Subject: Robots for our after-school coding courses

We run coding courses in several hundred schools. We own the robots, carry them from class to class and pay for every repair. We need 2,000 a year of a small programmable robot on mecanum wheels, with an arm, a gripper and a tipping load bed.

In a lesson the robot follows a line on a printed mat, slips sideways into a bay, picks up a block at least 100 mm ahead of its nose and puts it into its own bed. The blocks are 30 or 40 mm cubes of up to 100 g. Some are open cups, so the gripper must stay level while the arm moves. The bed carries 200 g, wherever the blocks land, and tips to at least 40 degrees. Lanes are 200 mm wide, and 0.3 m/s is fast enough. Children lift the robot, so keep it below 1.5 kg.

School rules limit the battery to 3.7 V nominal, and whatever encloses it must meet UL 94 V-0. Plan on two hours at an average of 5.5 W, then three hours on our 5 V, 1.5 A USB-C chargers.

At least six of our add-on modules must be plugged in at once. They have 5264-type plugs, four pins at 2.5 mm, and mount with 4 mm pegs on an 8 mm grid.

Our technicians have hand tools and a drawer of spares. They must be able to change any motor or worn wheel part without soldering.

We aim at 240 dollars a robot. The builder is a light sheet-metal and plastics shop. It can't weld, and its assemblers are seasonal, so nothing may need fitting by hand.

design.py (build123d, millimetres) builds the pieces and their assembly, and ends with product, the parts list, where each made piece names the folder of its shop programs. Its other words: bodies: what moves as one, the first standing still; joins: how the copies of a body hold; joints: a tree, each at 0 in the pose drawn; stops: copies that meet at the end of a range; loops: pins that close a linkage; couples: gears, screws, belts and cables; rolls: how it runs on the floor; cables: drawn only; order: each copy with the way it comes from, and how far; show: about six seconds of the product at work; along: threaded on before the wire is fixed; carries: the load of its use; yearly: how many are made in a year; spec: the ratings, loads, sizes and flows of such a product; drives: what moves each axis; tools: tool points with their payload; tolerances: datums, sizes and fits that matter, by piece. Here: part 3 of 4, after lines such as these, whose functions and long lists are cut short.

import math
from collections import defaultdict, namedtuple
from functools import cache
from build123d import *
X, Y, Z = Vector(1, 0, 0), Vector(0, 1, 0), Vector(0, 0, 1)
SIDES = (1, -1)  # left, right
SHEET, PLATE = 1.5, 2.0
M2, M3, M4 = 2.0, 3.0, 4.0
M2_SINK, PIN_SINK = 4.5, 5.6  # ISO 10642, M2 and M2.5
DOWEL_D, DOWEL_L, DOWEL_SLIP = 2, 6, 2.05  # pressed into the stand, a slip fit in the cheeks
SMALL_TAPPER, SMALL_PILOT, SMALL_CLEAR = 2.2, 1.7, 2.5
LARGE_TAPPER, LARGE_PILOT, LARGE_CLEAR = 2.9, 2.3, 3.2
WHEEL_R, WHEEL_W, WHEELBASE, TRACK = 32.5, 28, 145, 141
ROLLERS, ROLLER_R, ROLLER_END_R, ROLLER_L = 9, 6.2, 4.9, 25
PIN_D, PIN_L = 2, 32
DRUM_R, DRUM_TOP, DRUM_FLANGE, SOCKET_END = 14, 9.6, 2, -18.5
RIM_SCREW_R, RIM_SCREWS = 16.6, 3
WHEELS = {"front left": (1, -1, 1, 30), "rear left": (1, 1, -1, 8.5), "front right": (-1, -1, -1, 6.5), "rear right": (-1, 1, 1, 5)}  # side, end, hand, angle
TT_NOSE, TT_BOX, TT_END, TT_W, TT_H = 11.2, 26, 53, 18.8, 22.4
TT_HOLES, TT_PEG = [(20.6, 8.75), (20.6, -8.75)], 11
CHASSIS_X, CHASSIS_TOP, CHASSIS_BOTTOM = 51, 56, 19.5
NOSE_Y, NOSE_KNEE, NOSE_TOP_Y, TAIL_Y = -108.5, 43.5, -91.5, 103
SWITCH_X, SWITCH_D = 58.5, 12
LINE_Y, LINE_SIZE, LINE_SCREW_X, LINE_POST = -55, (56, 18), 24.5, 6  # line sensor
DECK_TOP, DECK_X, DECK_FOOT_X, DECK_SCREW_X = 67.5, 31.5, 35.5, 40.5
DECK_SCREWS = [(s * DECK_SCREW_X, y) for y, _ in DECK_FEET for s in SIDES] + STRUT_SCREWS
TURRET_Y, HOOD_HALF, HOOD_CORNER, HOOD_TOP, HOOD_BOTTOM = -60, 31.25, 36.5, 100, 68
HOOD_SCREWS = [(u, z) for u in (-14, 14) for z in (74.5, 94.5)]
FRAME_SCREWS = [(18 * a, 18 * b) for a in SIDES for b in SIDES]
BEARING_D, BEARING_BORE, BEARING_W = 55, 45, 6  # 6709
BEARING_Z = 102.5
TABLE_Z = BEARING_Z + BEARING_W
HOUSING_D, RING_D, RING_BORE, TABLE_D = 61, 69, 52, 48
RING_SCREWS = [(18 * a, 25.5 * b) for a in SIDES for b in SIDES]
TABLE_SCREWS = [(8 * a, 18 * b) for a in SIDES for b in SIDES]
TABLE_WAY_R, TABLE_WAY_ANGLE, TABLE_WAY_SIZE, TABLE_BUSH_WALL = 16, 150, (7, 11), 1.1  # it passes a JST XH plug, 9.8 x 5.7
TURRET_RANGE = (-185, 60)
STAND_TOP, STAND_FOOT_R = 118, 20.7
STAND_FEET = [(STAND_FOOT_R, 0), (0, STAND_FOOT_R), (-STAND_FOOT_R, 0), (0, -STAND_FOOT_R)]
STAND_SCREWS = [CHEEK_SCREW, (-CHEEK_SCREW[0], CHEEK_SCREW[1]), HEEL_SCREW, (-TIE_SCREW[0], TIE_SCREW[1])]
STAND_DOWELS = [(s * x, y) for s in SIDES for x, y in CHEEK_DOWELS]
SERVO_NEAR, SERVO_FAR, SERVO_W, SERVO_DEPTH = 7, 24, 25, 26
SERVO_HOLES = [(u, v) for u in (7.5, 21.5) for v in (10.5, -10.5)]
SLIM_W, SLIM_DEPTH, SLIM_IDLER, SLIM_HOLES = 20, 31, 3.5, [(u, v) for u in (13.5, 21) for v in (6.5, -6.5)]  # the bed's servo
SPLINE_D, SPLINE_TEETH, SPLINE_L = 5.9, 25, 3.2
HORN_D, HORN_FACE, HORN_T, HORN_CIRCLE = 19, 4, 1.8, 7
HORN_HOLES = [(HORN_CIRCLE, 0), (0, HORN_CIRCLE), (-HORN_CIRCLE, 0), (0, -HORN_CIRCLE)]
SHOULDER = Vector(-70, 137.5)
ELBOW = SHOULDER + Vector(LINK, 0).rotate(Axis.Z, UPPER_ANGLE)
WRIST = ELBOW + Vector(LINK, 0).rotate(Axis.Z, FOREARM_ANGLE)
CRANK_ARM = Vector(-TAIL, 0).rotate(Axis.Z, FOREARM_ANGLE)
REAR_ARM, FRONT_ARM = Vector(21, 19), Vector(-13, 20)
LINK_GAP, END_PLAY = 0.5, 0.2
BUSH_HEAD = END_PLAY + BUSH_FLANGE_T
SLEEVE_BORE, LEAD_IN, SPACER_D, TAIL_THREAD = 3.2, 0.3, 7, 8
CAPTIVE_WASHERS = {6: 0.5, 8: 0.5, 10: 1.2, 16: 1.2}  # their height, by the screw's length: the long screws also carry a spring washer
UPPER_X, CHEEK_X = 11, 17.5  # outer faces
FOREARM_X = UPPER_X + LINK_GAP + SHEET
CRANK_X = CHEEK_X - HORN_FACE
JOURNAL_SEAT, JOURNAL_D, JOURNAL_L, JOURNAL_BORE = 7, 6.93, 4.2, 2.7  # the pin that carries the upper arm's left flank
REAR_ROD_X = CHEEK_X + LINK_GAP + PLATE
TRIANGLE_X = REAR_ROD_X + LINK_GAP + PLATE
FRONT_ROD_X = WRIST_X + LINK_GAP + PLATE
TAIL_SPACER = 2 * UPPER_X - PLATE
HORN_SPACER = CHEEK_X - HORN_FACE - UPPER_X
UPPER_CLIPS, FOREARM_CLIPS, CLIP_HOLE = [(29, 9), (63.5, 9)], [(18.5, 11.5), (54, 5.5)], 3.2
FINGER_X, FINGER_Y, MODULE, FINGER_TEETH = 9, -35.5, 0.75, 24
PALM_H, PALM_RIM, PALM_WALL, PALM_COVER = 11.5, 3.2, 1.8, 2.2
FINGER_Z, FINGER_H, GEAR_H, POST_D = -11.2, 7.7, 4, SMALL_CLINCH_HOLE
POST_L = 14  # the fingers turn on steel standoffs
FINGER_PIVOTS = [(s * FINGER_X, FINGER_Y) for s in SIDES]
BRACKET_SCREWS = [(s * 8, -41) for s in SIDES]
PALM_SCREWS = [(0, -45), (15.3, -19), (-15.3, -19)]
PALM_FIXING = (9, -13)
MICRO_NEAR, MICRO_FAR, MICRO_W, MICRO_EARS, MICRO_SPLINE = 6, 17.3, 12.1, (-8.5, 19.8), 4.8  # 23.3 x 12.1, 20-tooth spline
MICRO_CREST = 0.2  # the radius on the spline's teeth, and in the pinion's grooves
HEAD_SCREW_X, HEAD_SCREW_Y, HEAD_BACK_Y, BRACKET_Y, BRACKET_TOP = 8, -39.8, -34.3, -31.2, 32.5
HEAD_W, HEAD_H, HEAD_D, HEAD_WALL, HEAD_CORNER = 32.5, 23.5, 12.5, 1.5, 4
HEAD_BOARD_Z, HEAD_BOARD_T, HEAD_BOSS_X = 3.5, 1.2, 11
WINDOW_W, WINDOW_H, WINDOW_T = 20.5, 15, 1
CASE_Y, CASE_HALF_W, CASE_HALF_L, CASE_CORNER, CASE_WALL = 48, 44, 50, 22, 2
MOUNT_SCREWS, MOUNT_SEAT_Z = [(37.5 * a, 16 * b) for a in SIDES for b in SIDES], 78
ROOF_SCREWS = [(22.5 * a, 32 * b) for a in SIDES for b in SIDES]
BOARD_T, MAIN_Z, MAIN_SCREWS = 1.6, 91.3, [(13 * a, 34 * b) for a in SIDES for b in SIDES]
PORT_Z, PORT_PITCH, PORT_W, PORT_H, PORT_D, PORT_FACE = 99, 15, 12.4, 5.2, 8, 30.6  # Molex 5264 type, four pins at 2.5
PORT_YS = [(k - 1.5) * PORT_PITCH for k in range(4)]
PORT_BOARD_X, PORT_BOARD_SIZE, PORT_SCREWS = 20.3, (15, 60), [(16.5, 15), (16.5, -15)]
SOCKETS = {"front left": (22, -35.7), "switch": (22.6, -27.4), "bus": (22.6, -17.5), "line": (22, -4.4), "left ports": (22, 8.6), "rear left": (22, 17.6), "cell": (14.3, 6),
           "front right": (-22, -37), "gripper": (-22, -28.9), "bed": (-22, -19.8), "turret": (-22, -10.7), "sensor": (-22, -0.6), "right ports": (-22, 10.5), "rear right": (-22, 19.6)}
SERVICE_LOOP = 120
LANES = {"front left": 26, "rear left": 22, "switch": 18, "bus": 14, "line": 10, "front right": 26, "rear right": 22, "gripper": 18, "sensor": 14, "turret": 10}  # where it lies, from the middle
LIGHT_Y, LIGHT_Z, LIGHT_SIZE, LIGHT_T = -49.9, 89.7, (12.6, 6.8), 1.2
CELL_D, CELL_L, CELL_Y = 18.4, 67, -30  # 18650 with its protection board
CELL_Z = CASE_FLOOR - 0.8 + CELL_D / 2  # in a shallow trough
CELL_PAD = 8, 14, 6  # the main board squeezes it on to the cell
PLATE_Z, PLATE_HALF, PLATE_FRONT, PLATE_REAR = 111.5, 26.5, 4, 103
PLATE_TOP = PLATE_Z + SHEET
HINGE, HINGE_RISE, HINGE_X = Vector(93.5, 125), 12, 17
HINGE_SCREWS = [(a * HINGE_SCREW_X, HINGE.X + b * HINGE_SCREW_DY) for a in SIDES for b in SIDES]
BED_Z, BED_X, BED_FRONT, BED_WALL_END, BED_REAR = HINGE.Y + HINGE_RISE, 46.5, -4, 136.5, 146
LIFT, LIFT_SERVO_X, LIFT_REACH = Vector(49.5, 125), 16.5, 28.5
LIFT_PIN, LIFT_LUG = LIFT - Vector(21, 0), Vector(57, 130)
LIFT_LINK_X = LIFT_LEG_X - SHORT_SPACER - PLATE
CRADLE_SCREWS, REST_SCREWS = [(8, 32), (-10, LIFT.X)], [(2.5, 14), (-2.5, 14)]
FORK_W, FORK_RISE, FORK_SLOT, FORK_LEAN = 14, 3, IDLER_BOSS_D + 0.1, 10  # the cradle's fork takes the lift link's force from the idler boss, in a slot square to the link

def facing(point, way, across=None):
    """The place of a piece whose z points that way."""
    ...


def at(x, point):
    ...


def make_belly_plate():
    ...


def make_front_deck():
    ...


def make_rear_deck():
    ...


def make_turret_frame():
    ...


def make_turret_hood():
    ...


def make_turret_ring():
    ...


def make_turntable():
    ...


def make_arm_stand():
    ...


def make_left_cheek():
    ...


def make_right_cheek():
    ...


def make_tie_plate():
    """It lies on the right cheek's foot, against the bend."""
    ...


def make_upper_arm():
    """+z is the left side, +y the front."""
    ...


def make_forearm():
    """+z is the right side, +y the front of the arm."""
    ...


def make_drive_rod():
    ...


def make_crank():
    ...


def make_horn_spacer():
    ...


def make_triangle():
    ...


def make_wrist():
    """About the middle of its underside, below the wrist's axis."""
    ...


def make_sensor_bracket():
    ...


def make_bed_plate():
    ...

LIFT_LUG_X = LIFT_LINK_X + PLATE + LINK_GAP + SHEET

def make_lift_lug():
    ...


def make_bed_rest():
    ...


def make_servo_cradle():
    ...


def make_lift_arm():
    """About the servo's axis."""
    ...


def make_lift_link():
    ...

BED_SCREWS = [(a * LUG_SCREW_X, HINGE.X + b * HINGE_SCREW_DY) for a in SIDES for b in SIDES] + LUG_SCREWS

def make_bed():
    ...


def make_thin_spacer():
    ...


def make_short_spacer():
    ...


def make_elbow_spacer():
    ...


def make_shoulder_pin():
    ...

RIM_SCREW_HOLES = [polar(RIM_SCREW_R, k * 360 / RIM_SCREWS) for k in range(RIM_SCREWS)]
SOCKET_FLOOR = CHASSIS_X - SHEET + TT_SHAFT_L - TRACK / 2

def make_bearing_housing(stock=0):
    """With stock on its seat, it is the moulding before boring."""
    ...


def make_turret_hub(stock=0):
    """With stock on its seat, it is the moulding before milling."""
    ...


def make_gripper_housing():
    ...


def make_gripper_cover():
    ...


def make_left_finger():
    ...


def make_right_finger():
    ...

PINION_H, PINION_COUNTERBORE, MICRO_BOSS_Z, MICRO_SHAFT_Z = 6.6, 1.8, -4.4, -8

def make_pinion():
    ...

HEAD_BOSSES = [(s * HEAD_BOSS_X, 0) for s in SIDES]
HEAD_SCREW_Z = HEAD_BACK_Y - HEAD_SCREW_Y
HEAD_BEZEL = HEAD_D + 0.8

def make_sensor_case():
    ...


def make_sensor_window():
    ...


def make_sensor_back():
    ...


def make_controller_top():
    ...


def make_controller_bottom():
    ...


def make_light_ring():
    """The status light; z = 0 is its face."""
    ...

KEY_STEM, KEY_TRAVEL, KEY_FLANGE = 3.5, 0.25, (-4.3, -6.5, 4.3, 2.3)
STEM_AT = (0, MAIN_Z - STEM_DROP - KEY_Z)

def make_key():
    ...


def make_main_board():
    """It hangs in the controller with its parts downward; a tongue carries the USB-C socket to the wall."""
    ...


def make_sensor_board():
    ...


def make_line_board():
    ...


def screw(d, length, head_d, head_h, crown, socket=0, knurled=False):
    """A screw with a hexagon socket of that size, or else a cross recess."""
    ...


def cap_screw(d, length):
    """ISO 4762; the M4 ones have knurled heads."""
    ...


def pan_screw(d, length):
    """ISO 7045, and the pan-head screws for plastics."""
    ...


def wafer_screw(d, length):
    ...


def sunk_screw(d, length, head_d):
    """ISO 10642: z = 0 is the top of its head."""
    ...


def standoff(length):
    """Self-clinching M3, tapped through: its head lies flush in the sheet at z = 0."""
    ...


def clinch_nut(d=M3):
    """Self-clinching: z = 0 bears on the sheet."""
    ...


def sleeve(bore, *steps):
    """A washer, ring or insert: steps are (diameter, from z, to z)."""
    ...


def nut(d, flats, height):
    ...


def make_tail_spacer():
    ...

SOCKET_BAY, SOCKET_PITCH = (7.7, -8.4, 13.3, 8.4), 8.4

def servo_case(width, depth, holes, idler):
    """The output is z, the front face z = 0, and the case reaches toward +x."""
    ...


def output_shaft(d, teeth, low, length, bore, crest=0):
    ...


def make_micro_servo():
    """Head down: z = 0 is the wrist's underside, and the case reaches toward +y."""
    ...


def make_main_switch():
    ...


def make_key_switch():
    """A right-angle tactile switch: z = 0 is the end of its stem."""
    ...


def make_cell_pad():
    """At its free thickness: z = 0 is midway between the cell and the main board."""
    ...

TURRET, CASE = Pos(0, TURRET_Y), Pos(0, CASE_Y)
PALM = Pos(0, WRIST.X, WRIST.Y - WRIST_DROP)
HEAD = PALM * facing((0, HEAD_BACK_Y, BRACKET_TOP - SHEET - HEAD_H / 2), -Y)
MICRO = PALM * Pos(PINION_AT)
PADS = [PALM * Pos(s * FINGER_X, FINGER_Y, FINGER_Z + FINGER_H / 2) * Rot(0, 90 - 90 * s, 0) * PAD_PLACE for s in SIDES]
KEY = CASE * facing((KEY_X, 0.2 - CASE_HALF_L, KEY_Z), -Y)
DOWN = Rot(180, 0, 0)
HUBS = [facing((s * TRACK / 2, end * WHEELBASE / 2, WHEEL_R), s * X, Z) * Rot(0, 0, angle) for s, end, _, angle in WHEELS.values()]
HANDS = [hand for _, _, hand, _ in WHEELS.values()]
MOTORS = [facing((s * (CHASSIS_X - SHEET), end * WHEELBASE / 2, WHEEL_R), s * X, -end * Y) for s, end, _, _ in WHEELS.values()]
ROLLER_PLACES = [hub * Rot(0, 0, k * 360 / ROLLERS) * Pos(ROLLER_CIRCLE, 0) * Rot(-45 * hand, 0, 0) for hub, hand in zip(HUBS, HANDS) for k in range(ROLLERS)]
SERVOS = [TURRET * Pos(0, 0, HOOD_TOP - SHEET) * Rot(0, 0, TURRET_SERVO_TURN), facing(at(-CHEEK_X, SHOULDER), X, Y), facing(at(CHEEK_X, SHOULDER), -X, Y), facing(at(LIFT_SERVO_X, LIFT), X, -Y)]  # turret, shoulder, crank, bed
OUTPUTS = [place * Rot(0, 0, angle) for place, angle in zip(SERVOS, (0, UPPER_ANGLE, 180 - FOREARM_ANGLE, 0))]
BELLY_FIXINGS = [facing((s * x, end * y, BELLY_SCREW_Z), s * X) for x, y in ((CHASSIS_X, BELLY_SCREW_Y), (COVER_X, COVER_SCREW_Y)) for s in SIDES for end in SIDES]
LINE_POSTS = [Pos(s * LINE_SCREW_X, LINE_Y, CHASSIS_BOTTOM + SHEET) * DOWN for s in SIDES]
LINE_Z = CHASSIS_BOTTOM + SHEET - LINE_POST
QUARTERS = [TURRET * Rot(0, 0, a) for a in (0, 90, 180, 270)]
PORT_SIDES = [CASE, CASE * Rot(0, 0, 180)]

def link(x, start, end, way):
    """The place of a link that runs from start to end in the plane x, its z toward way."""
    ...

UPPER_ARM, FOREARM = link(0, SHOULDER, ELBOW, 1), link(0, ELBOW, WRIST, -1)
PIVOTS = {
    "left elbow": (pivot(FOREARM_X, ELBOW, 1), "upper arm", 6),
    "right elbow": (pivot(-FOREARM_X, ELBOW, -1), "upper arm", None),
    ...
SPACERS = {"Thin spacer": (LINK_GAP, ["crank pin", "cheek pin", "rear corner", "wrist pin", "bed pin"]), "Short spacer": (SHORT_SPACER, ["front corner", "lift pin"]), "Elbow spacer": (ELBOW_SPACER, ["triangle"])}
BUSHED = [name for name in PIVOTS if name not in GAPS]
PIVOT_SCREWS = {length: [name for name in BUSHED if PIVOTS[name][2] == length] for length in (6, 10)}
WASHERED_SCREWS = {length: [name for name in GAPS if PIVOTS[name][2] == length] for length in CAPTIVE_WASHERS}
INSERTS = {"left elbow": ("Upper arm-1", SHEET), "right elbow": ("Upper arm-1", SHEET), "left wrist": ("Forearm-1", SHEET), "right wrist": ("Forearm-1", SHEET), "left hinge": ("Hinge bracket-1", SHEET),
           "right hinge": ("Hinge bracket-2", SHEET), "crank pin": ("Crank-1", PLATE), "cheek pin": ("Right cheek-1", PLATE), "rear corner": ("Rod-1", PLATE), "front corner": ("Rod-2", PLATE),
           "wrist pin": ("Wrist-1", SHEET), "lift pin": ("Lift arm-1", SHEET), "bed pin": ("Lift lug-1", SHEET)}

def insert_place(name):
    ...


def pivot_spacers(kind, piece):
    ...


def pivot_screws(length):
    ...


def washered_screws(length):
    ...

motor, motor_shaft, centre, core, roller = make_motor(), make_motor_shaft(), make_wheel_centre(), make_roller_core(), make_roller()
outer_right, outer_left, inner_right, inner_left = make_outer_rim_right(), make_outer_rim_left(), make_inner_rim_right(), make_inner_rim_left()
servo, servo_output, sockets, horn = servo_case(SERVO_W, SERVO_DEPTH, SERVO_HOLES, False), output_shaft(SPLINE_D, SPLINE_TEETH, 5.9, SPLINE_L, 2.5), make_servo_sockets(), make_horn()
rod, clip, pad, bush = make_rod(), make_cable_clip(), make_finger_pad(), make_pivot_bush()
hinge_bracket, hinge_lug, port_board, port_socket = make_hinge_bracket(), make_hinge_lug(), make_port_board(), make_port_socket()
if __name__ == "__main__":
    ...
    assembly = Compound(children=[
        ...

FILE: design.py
        *[Pos(x, y, CHASSIS_TOP - SHEET) * DOWN * clinch_nut(M4) for x, y in DECK_SCREWS],  # Clinch nut
        *[place * motor for place in MOTORS],  # Motor
        *[hub * Pos(0, 0, CHASSIS_X - SHEET - TRACK / 2) * motor_shaft for hub in HUBS],  # Motor shaft
        *[place * Pos(u, v, SHEET) * pan_screw(M3, 25) for place in MOTORS for u, v in TT_HOLES],  # Motor screw
        *[place * Pos(u, v, -TT_W) * DOWN * nut(M3, 5.5, 4) for place in MOTORS for u, v in TT_HOLES],  # Motor nut
        Pos() * make_belly_plate(),  # Belly plate-1
        *[place * Pos(0, 0, -2 * SHEET) * DOWN * clinch_nut() for place in BELLY_FIXINGS],  # Belly nut
        *[place * wafer_screw(M3, 5) for place in BELLY_FIXINGS],  # Belly screw
        *[place * standoff(LINE_POST) for place in LINE_POSTS],  # Line board post
        Pos(0, LINE_Y, LINE_Z) * Rot(0, 180, 0) * make_line_board(),  # Line board-1
        *[place * Pos(0, 0, LINE_POST + BOARD_T) * pan_screw(M3, 6) for place in LINE_POSTS],  # Line board screw
        Pos(SWITCH_X, 0, CHASSIS_TOP) * make_main_switch(),  # Main switch-1
        Pos(SWITCH_X, 0, CHASSIS_TOP - SHEET) * DOWN * Rot(0, 0, 90) * nut(SWITCH_D, 14, 2),  # Switch nut-1
        *[hub * centre for hub in HUBS],  # Wheel centre
        *[hub * outer_right for hub, hand in zip(HUBS, HANDS) if hand > 0],  # Outer rim right-hand
        *[hub * outer_left for hub, hand in zip(HUBS, HANDS) if hand < 0],  # Outer rim left-hand
        *[hub * DOWN * inner_right for hub, hand in zip(HUBS, HANDS) if hand > 0],  # Inner rim right-hand
        *[hub * DOWN * inner_left for hub, hand in zip(HUBS, HANDS) if hand < 0],  # Inner rim left-hand
        *[place * Pos(0, 0, -PIN_L / 2) * sleeve(0, (PIN_D, 0, PIN_L)) for place in ROLLER_PLACES],  # Roller pin
        *[place * core for place in ROLLER_PLACES],  # Roller core
        *[place * roller for place in ROLLER_PLACES],  # Roller
        *[hub * DOWN * Pos(x, y, DRUM_TOP) * pan_screw(SMALL_TAPPER, 16) for hub in HUBS for x, y in RIM_SCREW_HOLES],  # Rim screw
        *[hub * Pos(0, 0, SOCKET_FLOOR + 2) * pan_screw(SMALL_TAPPER, 8) for hub in HUBS],  # Hub screw
        Pos() * make_front_deck(),  # Front deck-1
        Pos() * make_rear_deck(),  # Rear deck-1
        *[place * Pos(x, y, DECK_TOP - SHEET) * DOWN * clinch_nut() for place, holes in ((CASE, MOUNT_SCREWS), (TURRET, FRAME_SCREWS)) for x, y in holes],  # Deck nut
        *[Pos(x, y, CHASSIS_TOP + SHEET) * cap_screw(M4, 6) for x, y in DECK_SCREWS],  # Deck screw
        TURRET * make_turret_frame(),  # Turret frame-1
        *[TURRET * Pos(x, y, DECK_TOP + PLATE) * wafer_screw(M3, 5) for x, y in FRAME_SCREWS],  # Frame screw
        TURRET * make_turret_hood(),  # Turret hood-1
        *[turn * facing((HOOD_HALF, u, z), X) * wafer_screw(M2, 4) for turn in QUARTERS for u, z in HOOD_SCREWS],  # Hood screw
        *[place * servo for place in SERVOS[:3]],  # Servo
        *[place * servo_output for place in OUTPUTS[:3]],  # Servo output
        *[place * Pos(0, 0, 5 - SERVO_DEPTH) * sockets for place in SERVOS[:3]],  # Servo sockets
        *[place * Pos(0, 0, 1 - SERVO_DEPTH) * DOWN * sleeve(2.5, (5, 0, 4)) for place in SERVOS[:3]],  # Servo idler
        SERVOS[3] * servo_case(SLIM_W, SLIM_DEPTH, SLIM_HOLES, True),  # Bed servo-1
        SERVOS[3] * servo_output,  # Bed servo output-1
        *[place * Pos(u, v, t) * wafer_screw(M2, 6) for place, t, holes in ((SERVOS[0], SHEET, SERVO_HOLES), (SERVOS[1], PLATE, SERVO_HOLES), (SERVOS[3], SHEET, SLIM_HOLES)) for u, v in holes],  # Servo screw
        *[SERVOS[2] * Pos(u, v, PLATE) * sunk_screw(M2, 6, M2_SINK) for u, v in SERVO_HOLES],  # Sunk servo screw
        *[place * horn for place in OUTPUTS],  # Horn
        *[SERVOS[k] * Pos(0, 0, HORN_FACE) * pan_screw(2.5, 6) for k in (0, 1, 3)],  # Horn screw
        OUTPUTS[2] * Pos(0, 0, HORN_FACE) * make_shoulder_pin(),  # Shoulder pin-1
        OUTPUTS[2] * Pos(0, 0, HORN_FACE + JOURNAL_L) * sunk_screw(2.5, 10, PIN_SINK),  # Shoulder pin screw-1
        *[OUTPUTS[2] * Pos(u, v, HORN_FACE + PLATE) * sunk_screw(M2, 4, M2_SINK) for u, v in HORN_HOLES],  # Crank screw
        *[OUTPUTS[k] * Pos(u, v, HORN_FACE + t) * wafer_screw(M2, 4) for k, t in ((0, 2), (3, SHEET)) for u, v in HORN_HOLES],  # Link screw
        *[OUTPUTS[1] * Pos(u, v, HORN_FACE + HORN_SPACER + SHEET) * wafer_screw(M2, 6) for u, v in HORN_HOLES],  # Shoulder screw
        TURRET * make_bearing_housing(),  # Bearing housing-1
        TURRET * Pos(0, 0, BEARING_Z) * sleeve(RING_BORE - 0.5, (BEARING_D, 0, BEARING_W)),  # Bearing outer ring-1
        TURRET * Pos(0, 0, BEARING_Z) * sleeve(BEARING_BORE, (RING_BORE - 0.7, 0.3, BEARING_W - 0.3), (TABLE_D + 0.5, 0, BEARING_W)),  # Bearing inner ring-1
        TURRET * make_turret_hub(),  # Turret hub-1
        TURRET * Pos(0, 0, TABLE_Z) * make_turret_ring(),  # Turret ring-1
        *[TURRET * Pos(x, y, TABLE_Z + PLATE) * wafer_screw(M3, 16) for x, y in RING_SCREWS],  # Ring screw
        *[TURRET * Pos(x, y, HOOD_TOP - SHEET) * DOWN * nut(M3, 5.5, 2.4) for x, y in RING_SCREWS],  # Ring nut
        TURRET * Pos(0, 0, TABLE_Z) * make_turntable(),  # Turntable-1
        *[TURRET * Pos(x, y, TABLE_Z + PLATE) * pan_screw(LARGE_TAPPER, 8) for x, y in TABLE_SCREWS],  # Table screw
        TURRET * make_arm_stand(),  # Arm stand-1
        *[TURRET * Pos(x, y, TABLE_Z + 2 * PLATE) * wafer_screw(M3, 4) for x, y in STAND_FEET],  # Stand screw
        TURRET * make_left_cheek(),  # Left cheek-1
        TURRET * make_right_cheek(),  # Right cheek-1

        TURRET * Pos(0, 0, STAND_TOP + PLATE) * make_tie_plate(),  # Tie plate-1
        *[TURRET * Pos(x, y, STAND_TOP + PLATE - DOWEL_L) * sleeve(0, (DOWEL_D, 0, DOWEL_L)) for x, y in STAND_DOWELS],  # Cheek dowel
        *[TURRET * Pos(x, y, STAND_TOP + PLATE) * cap_screw(M4, 6) for x, y in STAND_SCREWS[:3]],  # Cheek screw
        TURRET * Pos(*STAND_SCREWS[3], STAND_TOP + 2 * PLATE) * cap_screw(M4, 8),  # Tie screw-1
        OUTPUTS[1] * Pos(0, 0, HORN_FACE) * make_horn_spacer(),  # Horn spacer-1
        UPPER_ARM * make_upper_arm(),  # Upper arm-1
        FOREARM * make_forearm(),  # Forearm-1
        *[UPPER_ARM * Pos(u, v, UPPER_X) * clip for u, v in UPPER_CLIPS],  # Cable clip
        *[FOREARM * Pos(u, v, -FOREARM_X) * DOWN * clip for u, v in FOREARM_CLIPS],  # Cable clip
        link(CRANK_X - PLATE, SHOULDER, SHOULDER + CRANK_ARM, 1) * make_crank(),  # Crank-1
        link(UPPER_X - PLATE / 2, SHOULDER + CRANK_ARM, ELBOW + CRANK_ARM, -1) * make_drive_rod(),  # Drive rod-1
        link(PLATE / 2 - REAR_ROD_X, SHOULDER + REAR_ARM, ELBOW + REAR_ARM, -1) * rod,  # Rod-1
        link(PLATE / 2 - FRONT_ROD_X, WRIST + FRONT_ARM, ELBOW + FRONT_ARM, 1) * rod,  # Rod-2
        facing(at(-TRIANGLE_X, ELBOW), X) * make_triangle(),  # Triangle-1
        *pivot_spacers("Elbow spacer", make_elbow_spacer()),  # Elbow spacer
        facing(at(-UPPER_X, ELBOW + CRANK_ARM), X) * make_tail_spacer(),  # Tail spacer-1
        *pivot_spacers("Short spacer", make_short_spacer()),  # Short spacer
        *pivot_spacers("Thin spacer", make_thin_spacer()),  # Thin spacer
        *[PIVOTS[name][0] * bush for name in BUSHED],  # Pivot bush
        *[insert_place(name) * clinch_nut() for name in INSERTS],  # Pivot insert
        *pivot_screws(6),  # Pivot screw M3x6
        *pivot_screws(10),  # Pivot screw M3x10
        *washered_screws(6),  # Washered screw M3x6
        *washered_screws(8),  # Washered screw M3x8
        *washered_screws(10),  # Washered screw M3x10
        *washered_screws(16),  # Washered screw M3x16
        PIVOTS["idler"][0] * Pos(0, 0, BUSH_HEAD) * screw(M3, 8, 5.7, 1.65, 1.3, 2),  # Idler screw-1
        PALM * make_wrist(),  # Wrist-1
        PALM * make_gripper_housing(),  # Gripper housing-1
        PALM * make_gripper_cover(),  # Gripper cover-1
        *[PALM * Pos(x, y, -PALM_H - PALM_COVER) * DOWN * pan_screw(SMALL_TAPPER, 8) for x, y in PALM_SCREWS],  # Gripper cover screw
        *[PALM * Pos(x, y, SHEET) * DOWN * standoff(POST_L) for x, y in FINGER_PIVOTS],  # Finger post
        *[PALM * Pos(x, y, -PALM_H - PALM_COVER) * DOWN * wafer_screw(M3, 5) for x, y in FINGER_PIVOTS],  # Finger screw
        PALM * Pos(*PALM_FIXING, SHEET) * pan_screw(LARGE_TAPPER, 9.5),  # Gripper screw-1
        PALM * Pos(FINGER_X, FINGER_Y, FINGER_Z) * make_left_finger(),  # Left finger-1
        PALM * Pos(-FINGER_X, FINGER_Y, FINGER_Z) * make_right_finger(),  # Right finger-1
        *[place * pad for place in PADS],  # Finger pad
        MICRO * make_micro_servo(),  # Gripper servo-1
        MICRO * Pos(0, 0, MICRO_BOSS_Z) * DOWN * output_shaft(MICRO_SPLINE, 20, 4.9, MICRO_BOSS_Z - MICRO_SHAFT_Z, M2, MICRO_CREST),  # Gripper servo output-1
        *[MICRO * Pos(0, y, SHEET + 2) * wafer_screw(M2, 4) for y in MICRO_EARS],  # Ear screw
        MICRO * Pos(0, 0, FINGER_Z) * make_pinion(),  # Pinion-1
        MICRO * Pos(0, 0, FINGER_Z + PINION_COUNTERBORE) * DOWN * pan_screw(M2, 6),  # Pinion screw-1
        PALM * make_sensor_bracket(),  # Sensor bracket-1
        *[PALM * Pos(x, y, 2 * SHEET) * wafer_screw(M3, 3) for x, y in BRACKET_SCREWS],  # Bracket screw
        HEAD * make_sensor_case(),  # Sensor case-1
        HEAD * Pos(0, 0, HEAD_BEZEL - WINDOW_T) * make_sensor_window(),  # Sensor window-1
        HEAD * Pos(0, 0, HEAD_BOARD_Z) * make_sensor_board(),  # Sensor board-1
        HEAD * make_sensor_back(),  # Sensor back-1
        *[HEAD * Pos(x, y, 2) * DOWN * pan_screw(SMALL_TAPPER, 8) for x, y in HEAD_BOSSES],  # Sensor back screw
        *[HEAD * facing((s * HEAD_SCREW_X, HEAD_H / 2 - HEAD_WALL - 0.08, HEAD_SCREW_Z), -Y, Z) * nut(M4, 7, 2) for s in SIDES],  # Sensor nut
        *[PALM * Pos(s * HEAD_SCREW_X, HEAD_SCREW_Y, BRACKET_TOP) * cap_screw(M4, 6) for s in SIDES],  # Sensor screw
        CASE * make_controller_bottom(),  # Controller bottom-1
        CASE * make_controller_top(),  # Controller top-1
        *[CASE * Pos(x, y, MOUNT_SEAT_Z) * cap_screw(M3, 16) for x, y in MOUNT_SCREWS],  # Mount screw
        *[CASE * Pos(x, y, PLATE_Z) * sleeve(M4, (5, -5, 0)) for x, y in ROOF_SCREWS],  # Roof insert
        CASE * Pos(0, 0, MAIN_Z + BOARD_T) * Rot(0, 180, 0) * make_main_board(),  # Main board-1
        *[CASE * Pos(x, y, MAIN_Z) * DOWN * pan_screw(SMALL_TAPPER, 8) for x, y in MAIN_SCREWS],  # Main board screw
        *[place * Pos(PORT_BOARD_X, 0, PORT_Z - BOARD_T) * port_board for place in PORT_SIDES],  # Port board
        *[place * facing((PORT_FACE, y, PORT_Z), X) * port_socket for place in PORT_SIDES for y in PORT_YS],  # Port socket
        *[place * Pos(x, y, PORT_Z - BOARD_T) * DOWN * pan_screw(SMALL_TAPPER, 8) for place in PORT_SIDES for x, y in PORT_SCREWS],  # Port board screw
        CASE * facing((0, CELL_Y, CELL_Z), Y) * sleeve(0, (CELL_D, 0, CELL_L)),  # Cell-1
        CASE * Pos(0, CELL_Y + 16, (CELL_Z + CELL_D / 2 + MAIN_Z) / 2) * make_cell_pad(),  # Cell pad-1
        CASE * facing((0, LIGHT_Y, LIGHT_Z), -Y) * make_light_ring(),  # Light ring-1
        KEY * make_key(),  # Key-1
        KEY * Pos(*STEM_AT, -0.4) * make_key_switch(),  # Key switch-1
        KEY * Pos(*STEM_AT, -0.4) * sleeve(0, (KEY_STEM, -4, 0), (4.4, -5, -4)),  # Key switch stem-1
        Pos(0, 0, PLATE_Z) * make_bed_plate(),  # Bed plate-1
        *[CASE * Pos(x, y, PLATE_TOP) * cap_screw(M4, 6) for x, y in ROOF_SCREWS],  # Roof screw
        *[Pos(s * (HINGE_X - SHEET), HINGE.X, PLATE_TOP) * Rot(0, 0, 90 - 90 * s) * hinge_bracket for s in SIDES],  # Hinge bracket
        *[Pos(x, y, PLATE_Z) * DOWN * wafer_screw(M3, 4) for x, y in HINGE_SCREWS],  # Hinge screw
        Pos(0, 0, PLATE_TOP) * make_servo_cradle(),  # Servo cradle-1
        *[Pos(x, y, PLATE_Z) * DOWN * wafer_screw(M3, 3) for x, y in CRADLE_SCREWS],  # Cradle screw
        Pos(0, 0, PLATE_TOP) * make_bed_rest(),  # Bed rest-1
        *[Pos(x, y, PLATE_Z) * DOWN * wafer_screw(M2, 4) for x, y in REST_SCREWS],  # Rest screw
        Pos(at(0, LIFT)) * make_lift_arm(),  # Lift arm-1
        link(LIFT_LINK_X, LIFT_PIN, LIFT_LUG, 1) * make_lift_link(),  # Lift link-1
        Pos() * make_bed(),  # Bed-1
        *[Pos(s * (HINGE_X + LINK_GAP + SHEET), HINGE.X, BED_Z) * Rot(0, 0, 90 + 90 * s) * DOWN * hinge_lug for s in SIDES],  # Hinge lug
        Pos(LIFT_LUG_X, LIFT_LUG.X, BED_Z) * Rot(0, 180, 0) * make_lift_lug(),  # Lift lug-1
        *[Pos(x, y, BED_Z - SHEET) * DOWN * wafer_screw(M3, 3) for x, y in BED_SCREWS],  # Bed screw
    ])


# ---------------------------------------------------------------- product

GREY, DARK, BLACK, YELLOW = "#77787b anodised aluminium", "#4c4d50 plastic", "#1c1c1e plastic", "#ffb81c plastic"


def made(material, finish, *names):
    return {name: {"folder": name.lower().replace(" ", "_").replace("-", "_"), "material": material, "finish": finish} for name in names}


def standard(size, *names, finish="blackened steel"):
    return {name: {"bought": size, "finish": finish} for name in names}


def thread(d, start, end, male=False, pitch=None):
    return {"male": male, "d": d, "pitch": pitch or {M2: 0.4, 2.5: 0.45, M3: 0.5}[d], "from": list(start), "to": list(end)}


def wafer(d, length, *names):
    return {name: {"bought": f"wafer-head cross screw M{d:g}x{length}", "material": "steel", "finish": "blackened steel", "threads": [thread(d, (0, 0, 0), (0, 0, -length), True)]} for name in names}


def unit(bought, material, finish, grams, **more):
    return {"bought": bought, "material": material, "finish": finish, "grams": grams, **more}


def face_threads(holes, top=0, depth=6):
    return [thread(M2, (u, v, top), (u, v, top - depth)) for u, v in holes]


TT_MOTOR = "DC gear motor, TT type, 1:90, at 3.7 V 120 rpm, 0.09 N m and 0.8 A at stall, with a keyed two-core lead"
BUS_SERVO = "serial bus servo 31 x 25 x 28, 6 V, 1.2 N m and 1.2 A at stall, 300 deg, with potentiometer, driver and two 3-pin sockets of 3 A"
SLIM_SERVO = "serial bus servo 31 x 20 x 34.5 with idler, 6 V, 0.45 N m and 0.6 A at stall, with potentiometer and driver"
MICRO_SERVO = "micro servo 23.3 x 12.1, 6 V, 0.22 N m and 1 A at stall, with a keyed three-core lead"
KEY_SWITCH = "right-angle tactile switch 6 x 6, 12 V 50 mA, with its return spring"
BEARING = "thin-section ball bearing 6709-2RS, 45 x 55 x 6"
OUTPUT_THREAD = [thread(2.5, (0, 0, SPLINE_L), (0, 0, SPLINE_L - 6.5))]

pieces = {
    **made("aluminium 5052-H32", GREY, "Chassis", "Belly plate", "Front deck", "Rear deck", "Turret frame", "Turret hood", "Turret ring", "Turntable", "Arm stand",
           "Left cheek", "Right cheek", "Tie plate", "Horn spacer", "Upper arm", "Forearm", "Wrist", "Sensor bracket", "Bed plate", "Hinge bracket", "Hinge lug",
           "Servo cradle", "Bed rest", "Lift arm", "Lift lug", "Bed"),
    **made("aluminium 6061-T6", GREY, "Crank", "Drive rod", "Rod", "Triangle", "Lift link"),
    **made("brass C360", "nickel", "Pivot bush", "Shoulder pin", *SPACERS),
    **made("ABS", "#808184 plastic", "Outer rim right-hand", "Outer rim left-hand", "Inner rim right-hand", "Inner rim left-hand", "Wheel centre"),
    **made("PA6", "white plastic", "Roller core"),
    **made("TPE", YELLOW, "Roller", "Finger pad"),
    **made("ABS", "#333436 plastic", "Bearing housing", "Turret hub"),
    **made("ABS", DARK, "Gripper housing", "Gripper cover", "Sensor case", "Sensor back"),
    **made("PC-ABS V0", DARK, "Controller top", "Controller bottom", "Key"),
    **made("acetal (POM)", DARK, "Left finger", "Right finger"),
    **made("PA6-GF30", BLACK, "Pinion"),
    **made("PC", "#141416 plastic", "Sensor window"),
    **made("PC V0", "#20e8e8 plastic", "Light ring"),
    **made("FR4", "green", "Main board", "Port board"),
    **made("FR4", "black", "Sensor board", "Line board"),
    "Motor": unit(TT_MOTOR, "ABS", BLACK, 29),
    "Motor shaft": unit(TT_MOTOR, "acetal (POM)", "white plastic", 1),
    "Servo": unit(BUS_SERVO, "PA6-GF30", BLACK, 36, threads=face_threads(SERVO_HOLES)),
    "Servo output": unit(BUS_SERVO, "steel", "steel", 2, threads=OUTPUT_THREAD),
    "Servo sockets": unit(BUS_SERVO, "PA6", "white plastic", 0.4),
    "Servo idler": unit(BUS_SERVO, "acetal (POM)", "white plastic", 0.2),
    "Bed servo": unit(SLIM_SERVO, "PA6-GF30", BLACK, 38, threads=face_threads(SLIM_HOLES) + [thread(M3, (0, 0, -SLIM_DEPTH - SLIM_IDLER), (0, 0, 6 - SLIM_DEPTH - SLIM_IDLER))]),
    "Bed servo output": unit(SLIM_SERVO, "steel", "steel", 2, threads=OUTPUT_THREAD),
    "Gripper servo": unit(MICRO_SERVO, "ABS", BLACK, 12.5),
    "Gripper servo output": unit(MICRO_SERVO, "brass", "brass", 1, threads=[thread(M2, (0, 0, MICRO_BOSS_Z - MICRO_SHAFT_Z), (0, 0, MICRO_BOSS_Z - MICRO_SHAFT_Z - 6.5))]),
    "Horn": unit("servo disc horn 25T, four M2 on a 14 mm circle", "aluminium", "#262628 anodised aluminium", 1.5, threads=face_threads(HORN_HOLES, HORN_FACE, HORN_T)),
    "Bearing outer ring": unit(BEARING, "steel", "steel", 12),
    "Bearing inner ring": unit(BEARING, "steel", "steel", 13),
    "Main switch": unit("latching push switch 12 mm, 12 V 2 A, with a keyed two-core lead", "stainless steel", "steel", 7, threads=[thread(SWITCH_D, (0, 0, 0), (0, 0, -12), True, 0.75)]),
    "Switch nut": unit("panel nut M12x0.75, 14 across flats", "brass", "nickel", 1, threads=[thread(SWITCH_D, (0, 0, 0), (0, 0, 2), False, 0.75)]),
    "Cell": unit("18650 lithium-ion cell 3.7 V 3000 mAh 20 A, with protection circuit, thermistor and a keyed five-core lead", "steel", "blue plastic", 48),
    "Cell pad": unit("self-adhesive foam pad {} x {} x {}".format(*CELL_PAD), "foam", "black foam", 0.1),
    "Port socket": unit("keyed socket 5264, 4 pins at 2.5, right-angle, UL 94 V-0", "PA6", "white plastic", 0.4),
    "Key switch": unit(KEY_SWITCH, "PA6", BLACK, 0.3),
    "Key switch stem": unit(KEY_SWITCH, "PA6", BLACK, 0.1),
    "Cable clip": unit("nylon push-in cable clip for a 3.2 hole", "PA6", BLACK, 0.1, flexible=True),
    "Tail spacer": unit(f"hexagon spacer M3x{TAIL_SPACER:g}, 5.5 across flats, tapped at both ends", "aluminium", "#262628 anodised aluminium", 1.1,
                        threads=[thread(M3, (0, 0, 0), (0, 0, TAIL_THREAD)), thread(M3, (0, 0, TAIL_SPACER), (0, 0, TAIL_SPACER - TAIL_THREAD))]),
    **standard("CLINCH M4", "Clinch nut", finish="zinc steel"),
    **standard("CLINCH M3", "Deck nut", "Belly nut", finish="zinc steel"),
    **standard("CLINCH M3", "Pivot insert"),
    **standard(f"STANDOFF M3x{LINE_POST}", "Line board post"),
    **standard(f"STANDOFF M3x{POST_L}", "Finger post", finish="stainless steel"),
    **standard("INSERT M4x5", "Roof insert", finish="brass"),
    **standard("ISO2338 2x32", "Roller pin", finish="stainless steel"),
    **standard(f"ISO2338 {DOWEL_D}x{DOWEL_L}", "Cheek dowel", finish="stainless steel"),
    **standard("ISO4032 M3", "Ring nut"),
    **standard("ISO10511 M3", "Motor nut"),
    **standard("ISO4035 M4", "Sensor nut"),
    **standard("ISO4762 M4x6", "Deck screw", "Cheek screw", "Sensor screw", "Roof screw"),
    **standard("ISO4762 M4x8", "Tie screw"),
    **standard("ISO4762 M3x16", "Mount screw"),
    # The screws of pivots, horns and tapped sheet go in with thread locker, for which there is no join
    **{f"Pivot screw M3x{length}": {"bought": f"ISO4762 M3x{length}", "finish": "blackened steel"} for length in PIVOT_SCREWS},
    **{f"Washered screw M3x{length}": {"bought": f"socket cap screw M3x{length} with captive {'spring and plain washers' if height > 1 else 'plain washer'}", "material": "steel", "finish": "blackened steel",
                                       "threads": [thread(M3, (0, 0, 0), (0, 0, height - length), True)]} for length, height in CAPTIVE_WASHERS.items()},
    **standard("ISO7380 M3x8", "Idler screw"),
    **standard("ISO7045 M3x25", "Motor screw"),
    **standard("ISO7045 M3x6", "Line board screw"),
    **standard("ISO7045 M2.5x6", "Horn screw"),
    **standard("ISO7045 M2x6", "Pinion screw"),
    **standard("ISO10642 M2.5x10", "Shoulder pin screw"),
    **standard("ISO10642 M2x4", "Crank screw"),
    **standard("ISO10642 M2x6", "Sunk servo screw"),
    **standard("TAPPING 2.2x8", "Hub screw", "Gripper cover screw", "Sensor back screw", "Main board screw", "Port board screw"),
    **standard("TAPPING 2.2x16", "Rim screw"),
    **standard("TAPPING 2.9x8", "Table screw"),
    **standard("TAPPING 2.9x9.5", "Gripper screw"),
    **wafer(M2, 4, "Hood screw", "Link screw", "Ear screw", "Rest screw"),
    **wafer(M2, 6, "Servo screw", "Shoulder screw"),
    **wafer(M3, 3, "Bracket screw", "Cradle screw", "Bed screw"),
    **wafer(M3, 4, "Stand screw", "Hinge screw"),
    **wafer(M3, 5, "Belly screw", "Frame screw", "Finger screw"),
    **wafer(M3, 16, "Ring screw"),
}


def some(name, first, last=None):
    return [f"{name}-{k}" for k in range(first, (last or first) + 1)]


def share(name, k, count):
    """The copies of the k-th wheel or servo, which has count of them."""
    return some(name, k * count + 1, (k + 1) * count)


def one(*names):
    return [f"{name}-1" for name in names]


def rim_of(kind, k):
    return f"{kind} rim {'right' if HANDS[k] > 0 else 'left'}-hand-{HANDS[:k + 1].count(HANDS[k])}"


def copies_at(name, kinds):
    return [f"{kind}-{names.index(name) + 1}" for kind, names in kinds.items() if name in names]


def spacer_of(name):
    return copies_at(name, {kind: names for kind, (_, names) in SPACERS.items()})


def closers_of(name):
    """What goes into a pivot from outside: its bush, if it has one, and its screw."""
    return copies_at(name, {"Pivot bush": BUSHED, "Idler screw": ["idler"], **{f"Pivot screw M3x{n}": names for n, names in PIVOT_SCREWS.items()},
                            **{f"Washered screw M3x{n}": names for n, names in WASHERED_SCREWS.items()}})


def insert_of(name):
    return f"Pivot insert-{list(INSERTS).index(name) + 1}"


def servo_parts(k):
    return [f"{name}-{k}" for name in ("Servo", "Servo sockets", "Servo idler")]


def output_parts(k):
    """The k-th servo's output, its horn, and what holds the horn on."""
    centre = one("Shoulder pin", "Shoulder pin screw") if k == 3 else [f"Horn screw-{min(k, 3)}"]
    return [f"Servo output-{k}" if k < 4 else "Bed servo output-1", f"Horn-{k}", *centre]


bodies = {
    "chassis": ["Chassis-1"],
    "turret": output_parts(1) + share("Link screw", 0, 4) + one("Bearing inner ring", "Turret hub", "Turntable", "Arm stand", "Left cheek", "Right cheek", "Tie plate") + some("Table screw", 1, 4)
    + some("Stand screw", 1, 4) + some("Cheek dowel", 1, 4) + some("Cheek screw", 1, 3) + one("Tie screw") + servo_parts(2) + servo_parts(3) + some("Servo screw", 5, 8) + some("Sunk servo screw", 1, 4),
    "upper arm": one("Upper arm", "Horn spacer") + output_parts(2) + some("Shoulder screw", 1, 4) + some("Cable clip", 1, 2),
    "crank": one("Crank") + output_parts(3) + some("Crank screw", 1, 4),
    "forearm": one("Forearm") + some("Cable clip", 3, 4),
    "drive rod": one("Drive rod", "Tail spacer"),
    "rear rod": ["Rod-1"],
    "front rod": ["Rod-2"],
    "triangle": one("Triangle"),
    "wrist": one("Wrist", "Gripper housing", "Gripper cover", "Gripper screw", "Gripper servo", "Sensor bracket", "Sensor case", "Sensor window", "Sensor board", "Sensor back")
    + some("Gripper cover screw", 1, 3) + [copy for name in ("Finger post", "Finger screw", "Ear screw", "Bracket screw", "Sensor back screw", "Sensor nut", "Sensor screw") for copy in some(name, 1, 2)],
    "pinion": one("Pinion", "Pinion screw", "Gripper servo output"),
    "left finger": ["Left finger-1", "Finger pad-1"],
    "right finger": ["Right finger-1", "Finger pad-2"],
    "lift arm": one("Lift arm") + output_parts(4) + share("Link screw", 1, 4),
    "lift link": one("Lift link"),
    "key": one("Key", "Key switch stem"),
    "bed": one("Bed", "Lift lug") + some("Hinge lug", 1, 2) + some("Bed screw", 1, 6),
}
for name, (_, body, _) in PIVOTS.items():
    bodies[body] += spacer_of(name) + closers_of(name) + ([insert_of(name)] if name in INSERTS else [])
for k, name in enumerate(WHEELS):
    bodies[f"{name} wheel"] = [f"Wheel centre-{k + 1}", f"Motor shaft-{k + 1}", f"Hub screw-{k + 1}", rim_of("Outer", k), rim_of("Inner", k), *share("Rim screw", k, RIM_SCREWS), *share("Roller pin", k, ROLLERS)]
for k in range(1, len(ROLLER_PLACES) + 1):
    bodies[f"roller {k}"] = [f"Roller-{k}", f"Roller core-{k}"]


def point(place, *local):
    return list((place * Pos(*local)).position)


def axis_of(place):
    return Plane(place).z_dir


def hinge(name, on, moves, centre, axis=X, **more):
    return {"name": name, "type": "hinge", "on": on, "moves": moves, "at": list(centre), "axis": list(axis), **more}


# Shoulder and crank each have their whole range; the controller keeps the angle at the elbow between 30 and 150 degrees.
# At shoulder 55 and crank 35 the pads reach down to 16 above the floor.
joints = [
    hinge("turret", "chassis", "turret", (0, TURRET_Y, TABLE_Z), Z, range=list(TURRET_RANGE), after={"shoulder": -35, "crank": -40}),
    hinge("shoulder", "turret", "upper arm", at(0, SHOULDER), range=[-65, 55]),
    hinge("crank", "turret", "crank", at(0, SHOULDER), range=[-55, 35]),
    hinge("elbow", "upper arm", "forearm", at(0, ELBOW)),
    hinge("crank pin", "crank", "drive rod", at(UPPER_X, SHOULDER + CRANK_ARM)),
    hinge("triangle", "upper arm", "triangle", at(-TRIANGLE_X, ELBOW)),
    hinge("cheek pin", "turret", "rear rod", at(-REAR_ROD_X, SHOULDER + REAR_ARM)),
    hinge("wrist", "forearm", "wrist", at(0, WRIST)),
    hinge("front corner", "triangle", "front rod", at(-FRONT_ROD_X, ELBOW + FRONT_ARM)),
    hinge("grip", "wrist", "pinion", point(MICRO, 0, 0, FINGER_Z), Z, range=[-94, 8]),
    hinge("right finger", "wrist", "right finger", point(PALM, -FINGER_X, FINGER_Y, FINGER_Z), Z),
    hinge("left finger", "wrist", "left finger", point(PALM, FINGER_X, FINGER_Y, FINGER_Z), Z),
    hinge("lift", "chassis", "lift arm", at(0, LIFT), range=[-82, 0]),
    hinge("lift pin", "lift arm", "lift link", at(LIFT_LINK_X, LIFT_PIN)),
    hinge("bed", "chassis", "bed", at(0, HINGE)),
    {"name": "key", "type": "slide", "on": "chassis", "moves": "key", "at": list(KEY.position), "axis": list(Y), "range": [0, KEY_TRAVEL]},
    *[hinge(f"{name} wheel", "chassis", f"{name} wheel", hub.position) for name, hub in zip(WHEELS, HUBS)],
    *[hinge(f"roller {k + 1}", f"{list(WHEELS)[k // ROLLERS]} wheel", f"roller {k + 1}", place.position, axis_of(place)) for k, place in enumerate(ROLLER_PLACES)],
]


def put(copies, way=None, travel=30):
    return {"put": [copies] if isinstance(copies, str) else list(copies), **({"from": list(way), "travel": travel} if way is not None else {})}


def lead(copies, *moves):
    return {**put(copies), "path": [list(move) for move in moves]}


def group(name, *steps):
    return {"group": name, "steps": list(steps)}


def spaced(link, *names):
    """A flat link with its spacers set in from behind."""
    return group(f"spaced {link}", put(f"@{link}" if link in HOSTS else link), *[put(spacer_of(name), -axis_of(PIVOTS[name][0]), 10) for name in names])


def close_pivots(*names):
    return [put(copy, axis_of(PIVOTS[name][0]), 18) for name in names for copy in closers_of(name)]


def clinched(link):
    """A link with its pivots' inserts pressed in."""
    return group(link, put(link), *[put(insert_of(name), axis_of(insert_place(name)), 8) for name, (host, _) in INSERTS.items() if host == link])


def wheel_steps(k):
    out, numbers = axis_of(HUBS[k]), range(k * ROLLERS, (k + 1) * ROLLERS)
    rollers = [group(f"roller {n + 1}", put(f"Roller core-{n + 1}"), put(f"Roller-{n + 1}", axis_of(ROLLER_PLACES[n]), PIN_L), put(f"Roller pin-{n + 1}", axis_of(ROLLER_PLACES[n]), PIN_L)) for n in numbers]
    return [*rollers, group(f"wheel {k + 1}", put(rim_of("Inner", k)), put(f"Wheel centre-{k + 1}", out, 35), put([f"@roller {n + 1}" for n in numbers], out, 35), put(rim_of("Outer", k), out),
                            put(share("Rim screw", k, RIM_SCREWS), -out, 25)),
            put(f"@wheel {k + 1}", out, 40), put(f"Hub screw-{k + 1}", out, 35)]


def servo_steps(k, way, screws, entry=None):
    """A servo comes from behind its bracket, or from the side entry; its screws and its horn come from the side way."""
    output, horn, *_ = output_parts(k)
    return [put((servo_parts(k) if k < 4 else one("Bed servo")) + [output], entry or -way, 40), put(screws, way, 10), put(horn, way, 10)]


SIDE_OF = [s for s, _, _, _ in WHEELS.values()]
HOSTS = list(dict.fromkeys(host for host, _ in INSERTS.values()))
order = [
    put("Chassis-1"),
    put(some("Clinch nut", 1, 8), -Z, 40),
    put("Main switch-1", Z),
    put("Switch nut-1", -Z),
    *[step for k, s in enumerate(SIDE_OF) for step in (lead([f"Motor-{k + 1}", f"Motor shaft-{k + 1}"], -12 * s * X, -40 * Z), put(share("Motor screw", k, 2), s * X), put(share("Motor nut", k, 2), -s * X, 8))],
    group("belly", put("Belly plate-1"), *[put(share("Belly nut", k, 2), -s * X, 8) for k, s in enumerate(SIDES * 2)], put(some("Line board post", 1, 2), Z), put("Line board-1", -Z), put(some("Line board screw", 1, 2), -Z)),
    put("@belly", -Z),
    *[put(share("Belly screw", k, 2), s * X, 10) for k, s in enumerate(SIDES * 2)],
    *[step for k in range(len(WHEELS)) for step in wheel_steps(k)],
    group("rear deck", put("Rear deck-1"), put(some("Deck nut", 1, 4), -Z)),
    put("@rear deck", Z),
    put(some("Deck screw", 5, 8), Z, 20),
    group("front deck", put("Front deck-1"), put(some("Deck nut", 5, 8), -Z)),
    put("@front deck", Z),
    put(some("Deck screw", 1, 4), Z, 20),
    put("Turret frame-1", Z),
    put(some("Frame screw", 1, 4), Z, 40),
    group("hub", put("Turret hub-1"), put(one("Bearing inner ring", "Bearing outer ring"), Z)),
    group("hood", put("Turret hood-1"), *servo_steps(1, Z, share("Servo screw", 0, 4)), put("Horn screw-1", Z, 10), put("Bearing housing-1", Z), put("@hub", Z), put(share("Link screw", 0, 4), Z, 12),
          put("Turntable-1", Z), put(some("Table screw", 1, 4), Z, 12), put("Turret ring-1", Z), put(some("Ring screw", 1, 4), Z, 20), put(some("Ring nut", 1, 4), -Z, 40)),
    put("@hood", Z, 40),
    *[put(share("Hood screw", k, 4), axis_of(turn * facing((0, 0, 0), X)), 8) for k, turn in enumerate(QUARTERS)],
    put("Arm stand-1", Z),
    put(some("Stand screw", 1, 4), Z, 12),
    *[clinched(link) for link in HOSTS],
    group("right cheek", put("@Right cheek-1"), *servo_steps(2, X, share("Servo screw", 1, 4)), put("Horn screw-2", X, 10)),
    put("@right cheek", Z, 40),
    put(some("Cheek dowel", 3, 4), Z, 40),
    put("Tie plate-1", Z, 6),
    put(["Cheek screw-2", "Tie screw-1"], Z, 9),
    put("Horn spacer-1", X),
    put("@Upper arm-1", X, 40),
    lead(some("Shoulder screw", 1, 4), 7 * X, 30 * Y),
    spaced("Drive rod-1", "crank pin"),
    group("left cheek", put("Left cheek-1"), *servo_steps(3, -X, some("Sunk servo screw", 1, 4)), put("@Crank-1", -X), put(one("Shoulder pin") + some("Crank screw", 1, 4), -X, 10),
          put("Shoulder pin screw-1", -X, 12), put("@spaced Drive rod-1", -X), *close_pivots("crank pin")),
    put("@left cheek", X, 40),
    put("Cheek dowel-1", Z, 8),
    put(["Cheek dowel-2", "Cheek screw-3"], Z, 45),
    lead("Cheek screw-1", 6.2 * Z, -4 * X, 40 * Z),  # with the upper arm swung back, it goes straight down
    put(some("Cable clip", 1, 2), X, 10),
    group("forearm", put("@Forearm-1"), put("Tail spacer-1", Z), *close_pivots("right tail")),
    put("@forearm", Z, 60),
    *close_pivots("left elbow", "left tail", "right elbow"),
    put(some("Cable clip", 3, 4), X, 10),
    spaced("Rod-1", "cheek pin"),
    put("@spaced Rod-1", -X),
    *close_pivots("cheek pin"),
    group("sensor", put("Sensor case-1"), put("Sensor window-1", -Y), put(some("Sensor nut", 1, 2), Y), put("Sensor board-1", Y), put("Sensor back-1", Y), put(some("Sensor back screw", 1, 2), Y)),
    group("gripper servo", put(one("Gripper servo", "Gripper servo output"))),
    group("gripper", put("@Wrist-1"), put(some("Finger post", 1, 2), Z), put("Gripper housing-1", -Z), put("Gripper screw-1", Z), put("@gripper servo", Z), put(some("Ear screw", 1, 2), Z), put("Pinion-1", -Z), put("Pinion screw-1", -Z),
          put("Right finger-1", -Z), put("Left finger-1", -Z), *[put(f"Finger pad-{k + 1}", Plane(place).y_dir * -1, 10) for k, place in enumerate(PADS)],
          put("Gripper cover-1", -Z), put(some("Gripper cover screw", 1, 3), -Z), put(some("Finger screw", 1, 2), -Z),
          put("Sensor bracket-1", -Y), put(some("Bracket screw", 1, 2), Z, 8), put("@sensor", -Y), put(some("Sensor screw", 1, 2), Z)),
    put("@gripper", -Y, 50),
    *close_pivots("left wrist", "right wrist"),
    spaced("Rod-2", "wrist pin"),
    put("@spaced Rod-2", -X),
    *close_pivots("wrist pin"),
    spaced("Triangle-1", "triangle", "rear corner", "front corner"),
    put("@spaced Triangle-1", -X),
    *close_pivots("triangle", "rear corner", "front corner"),
    *[group(f"ports {k + 1}", put(f"Port board-{k + 1}"), put(share("Port socket", k, 4), Z)) for k in range(2)],
    group("main board", put("Main board-1"), put(one("Key switch", "Key switch stem"), -Z)),
    group("controller top", put("Controller top-1"), put(some("Roof insert", 1, 4), Z), put("Light ring-1", -Y), lead("Key-1", 5 * Y, -30 * Z), *[lead(f"@ports {k + 1}", -2.6 * s * X, -40 * Z) for k, s in enumerate(SIDES)],
          put(some("Port board screw", 1, 4), -Z), lead("@main board", 2.9 * Y, -30 * Z), put(some("Main board screw", 1, 4), -Z)),
    put("Controller bottom-1", Z),
    put("Cell-1", Z),
    put("Cell pad-1", Z),
    put("@controller top", Z, 50),  # its leads are plugged in while it lies open beside the robot, and their slack then drops back into the chassis
    put(some("Mount screw", 1, 4), Z, 40),
    spaced("Lift link-1", "lift pin", "bed pin"),
    group("bed drive", put("Servo cradle-1"), *servo_steps(4, X, share("Servo screw", 2, 4), Z.rotate(Axis.X, FORK_LEAN)), put("@Lift arm-1", Z), put(["Horn screw-3", *share("Link screw", 1, 4)], X), *close_pivots("idler"),
          put("@spaced Lift link-1", -X), *close_pivots("lift pin")),
    group("bed plate", put("Bed plate-1"), put(["@Hinge bracket-1", "@Hinge bracket-2"], Z), put(some("Hinge screw", 1, 4), -Z), put("Bed rest-1", Z), put(some("Rest screw", 1, 2), -Z), put("@bed drive", Z),
          put(some("Cradle screw", 1, 2), -Z)),
    put("@bed plate", Z),
    put(some("Roof screw", 1, 4), Z),
    group("bed", put("Bed-1"), put(some("Hinge lug", 1, 2), -Z), put("@Lift lug-1", -Z), put(some("Bed screw", 1, 6), -Z)),
    put("@bed", Z, 40),
    *close_pivots("left hinge", "right hinge"),
    *close_pivots("bed pin"),
]


def cable(d, *legs):
    """Each leg is a body and points on it. A flat lead has its thickness as d."""
    stops = [(body, Vector(p)) for body, *points in legs for p in points]
    steps = [(b - a).normalized() for (_, a), (_, b) in zip(stops, stops[1:])]
    return {"d": d, "finish": "black plastic", "through": [[body, list(p), list((a + b).normalized())] for (body, p), a, b in zip(stops, steps[:1] + steps, steps + steps[-1:])]}


def cores(count, run):
    """A lead of single cores, side by side along the cable run."""
    across, wires = Y, [{**run, "through": []} for _ in range(count)]
    for body, p, way in run["through"]:
        across = (across - Vector(way) * across.dot(Vector(way))).normalized()
        for k, wire in enumerate(wires):
            wire["through"].append([body, list(Vector(p) + across * run["d"] * (k - (count - 1) / 2)), way])
    return wires

def plug(name, height=6):
    """The mouth of a socket on the main board, and the straight run below it."""
    x, y = SOCKETS[name]
    return (x, CASE_Y + y, MAIN_Z - height), (x, CASE_Y + y, MAIN_Z - height - 2)


def drop(name, height=6):
    """From a socket down through the controller's floor and the deck, then in a loop in the chassis: it lets the controller lie open beside the robot with all its leads on."""
    x, y = SOCKETS[name]
    y, lane = CASE_Y + max(y, -31), math.copysign(LANES[name], x)
    far = min(y + SERVICE_LOOP / 2, TAIL_Y - 9)
    return *plug(name, height), (x, y, DECK_TOP), (x, y, CHASSIS_TOP), (lane, y + 8, 47), (lane, far - 8, 47), (lane, far, 39), (lane, far - 8, 31), (lane, 26, 31)


def motor_lead(k, name):
    s, end, *_ = WHEELS[name]
    turn = [(28 * s, 6, 32), (37 * s, -7, 33)] if end < 0 else [(24 * s, 12, 33), (31 * s, 5, 35), (39 * s, 11, 33)]
    return cores(2, cable(1.1, ("chassis", *drop(name), *turn, point(MOTORS[k], TT_END + 2, 0, -TT_W / 2), point(MOTORS[k], TT_END, 0, -TT_W / 2))))


def over_board(s, x):
    """Round the main board's rear edge, from below to above."""
    return (17.5 * s, 72, 80), (x + 3 * s, 88, 86), (x, 93.3, 92.5), (x, 87, 98)


def through_turret(k):
    """The k-th of three leads: up through the deck, in a slack loop behind the turret's servo, then through the hub's bush."""
    along = 1.3 * k - 0.5
    x, y, _ = point(TURRET * Rot(0, 0, TABLE_WAY_ANGLE), TABLE_WAY_R + 2.7, along)
    loop = [(u + along, TURRET_Y + v, z) for u, v, z in ((0, 21, CHASSIS_TOP), (2, 15, DECK_TOP), (12, 17, 76), (10, 21, 85), (-2, 20, 89))]
    return ("chassis", *loop), ("turret", (x, y, HOOD_TOP - 2), (x, y, HOOD_TOP + 2), (x, y, TABLE_Z + PLATE + 1))


def arm_lead(name, k, x, *end):
    """From the main board through the turret and inside both channels to the wrist, with slack at elbow and wrist."""
    start = ("chassis", *drop(name), (x - 14, 6, 36), (x - 8, -22, 48))
    return cable(1.2, start, *through_turret(k), ("turret", (x - 12, -49.5, 117), (x - 7.5, -50.5, 124), (x - 2.5, -56, 129)),
                 ("upper arm", *[point(UPPER_ARM, u, v, x) for u, v in ((8, 0), (30, 8), (66, 7), (82, -1))]),
                 ("forearm", *[point(FOREARM, u, v, -x) for u, v in ((2, 11), (14, 16), (28, 9), (42, 16), (56, 8), (68, 6))]), ("wrist", *end))


def servo_plug(k, upper):
    """Into one of the two sockets on the back of a servo on the platform."""
    v = SOCKET_PITCH / 2 * (1 if upper else -1) * Plane(SERVOS[k]).y_dir.Z
    return [point(SERVOS[k], 10, v, -SERVO_DEPTH - out) for out in (4.5, 1)]


def bus_leads():
    """From the main board to the shoulder's servo, and on from its second socket, behind the platform, to the crank's."""
    start = ("chassis", *drop("bus", 7), (12, 6, 36), (8, -22, 48))
    behind = lambda s, z: [(26 * s, -52, z), (42 * s, -58, z + 1), (50 * s, -60, z + 5), (51.5 * s, -60, z + 10)]
    feed = cable(1.2, start, *through_turret(0), ("turret", (-19, -50, 116), *behind(-1, 119), *servo_plug(1, False)))
    onward = cable(1.2, ("turret", *servo_plug(1, True)[::-1], (-51.5, -58, 139), (-50, -53, 128), (-42, -50, 121), (-22, -43, 119), (0, -41, 119), (16, -45, 119), *behind(1, 119), *servo_plug(2, False)))
    return feed, onward
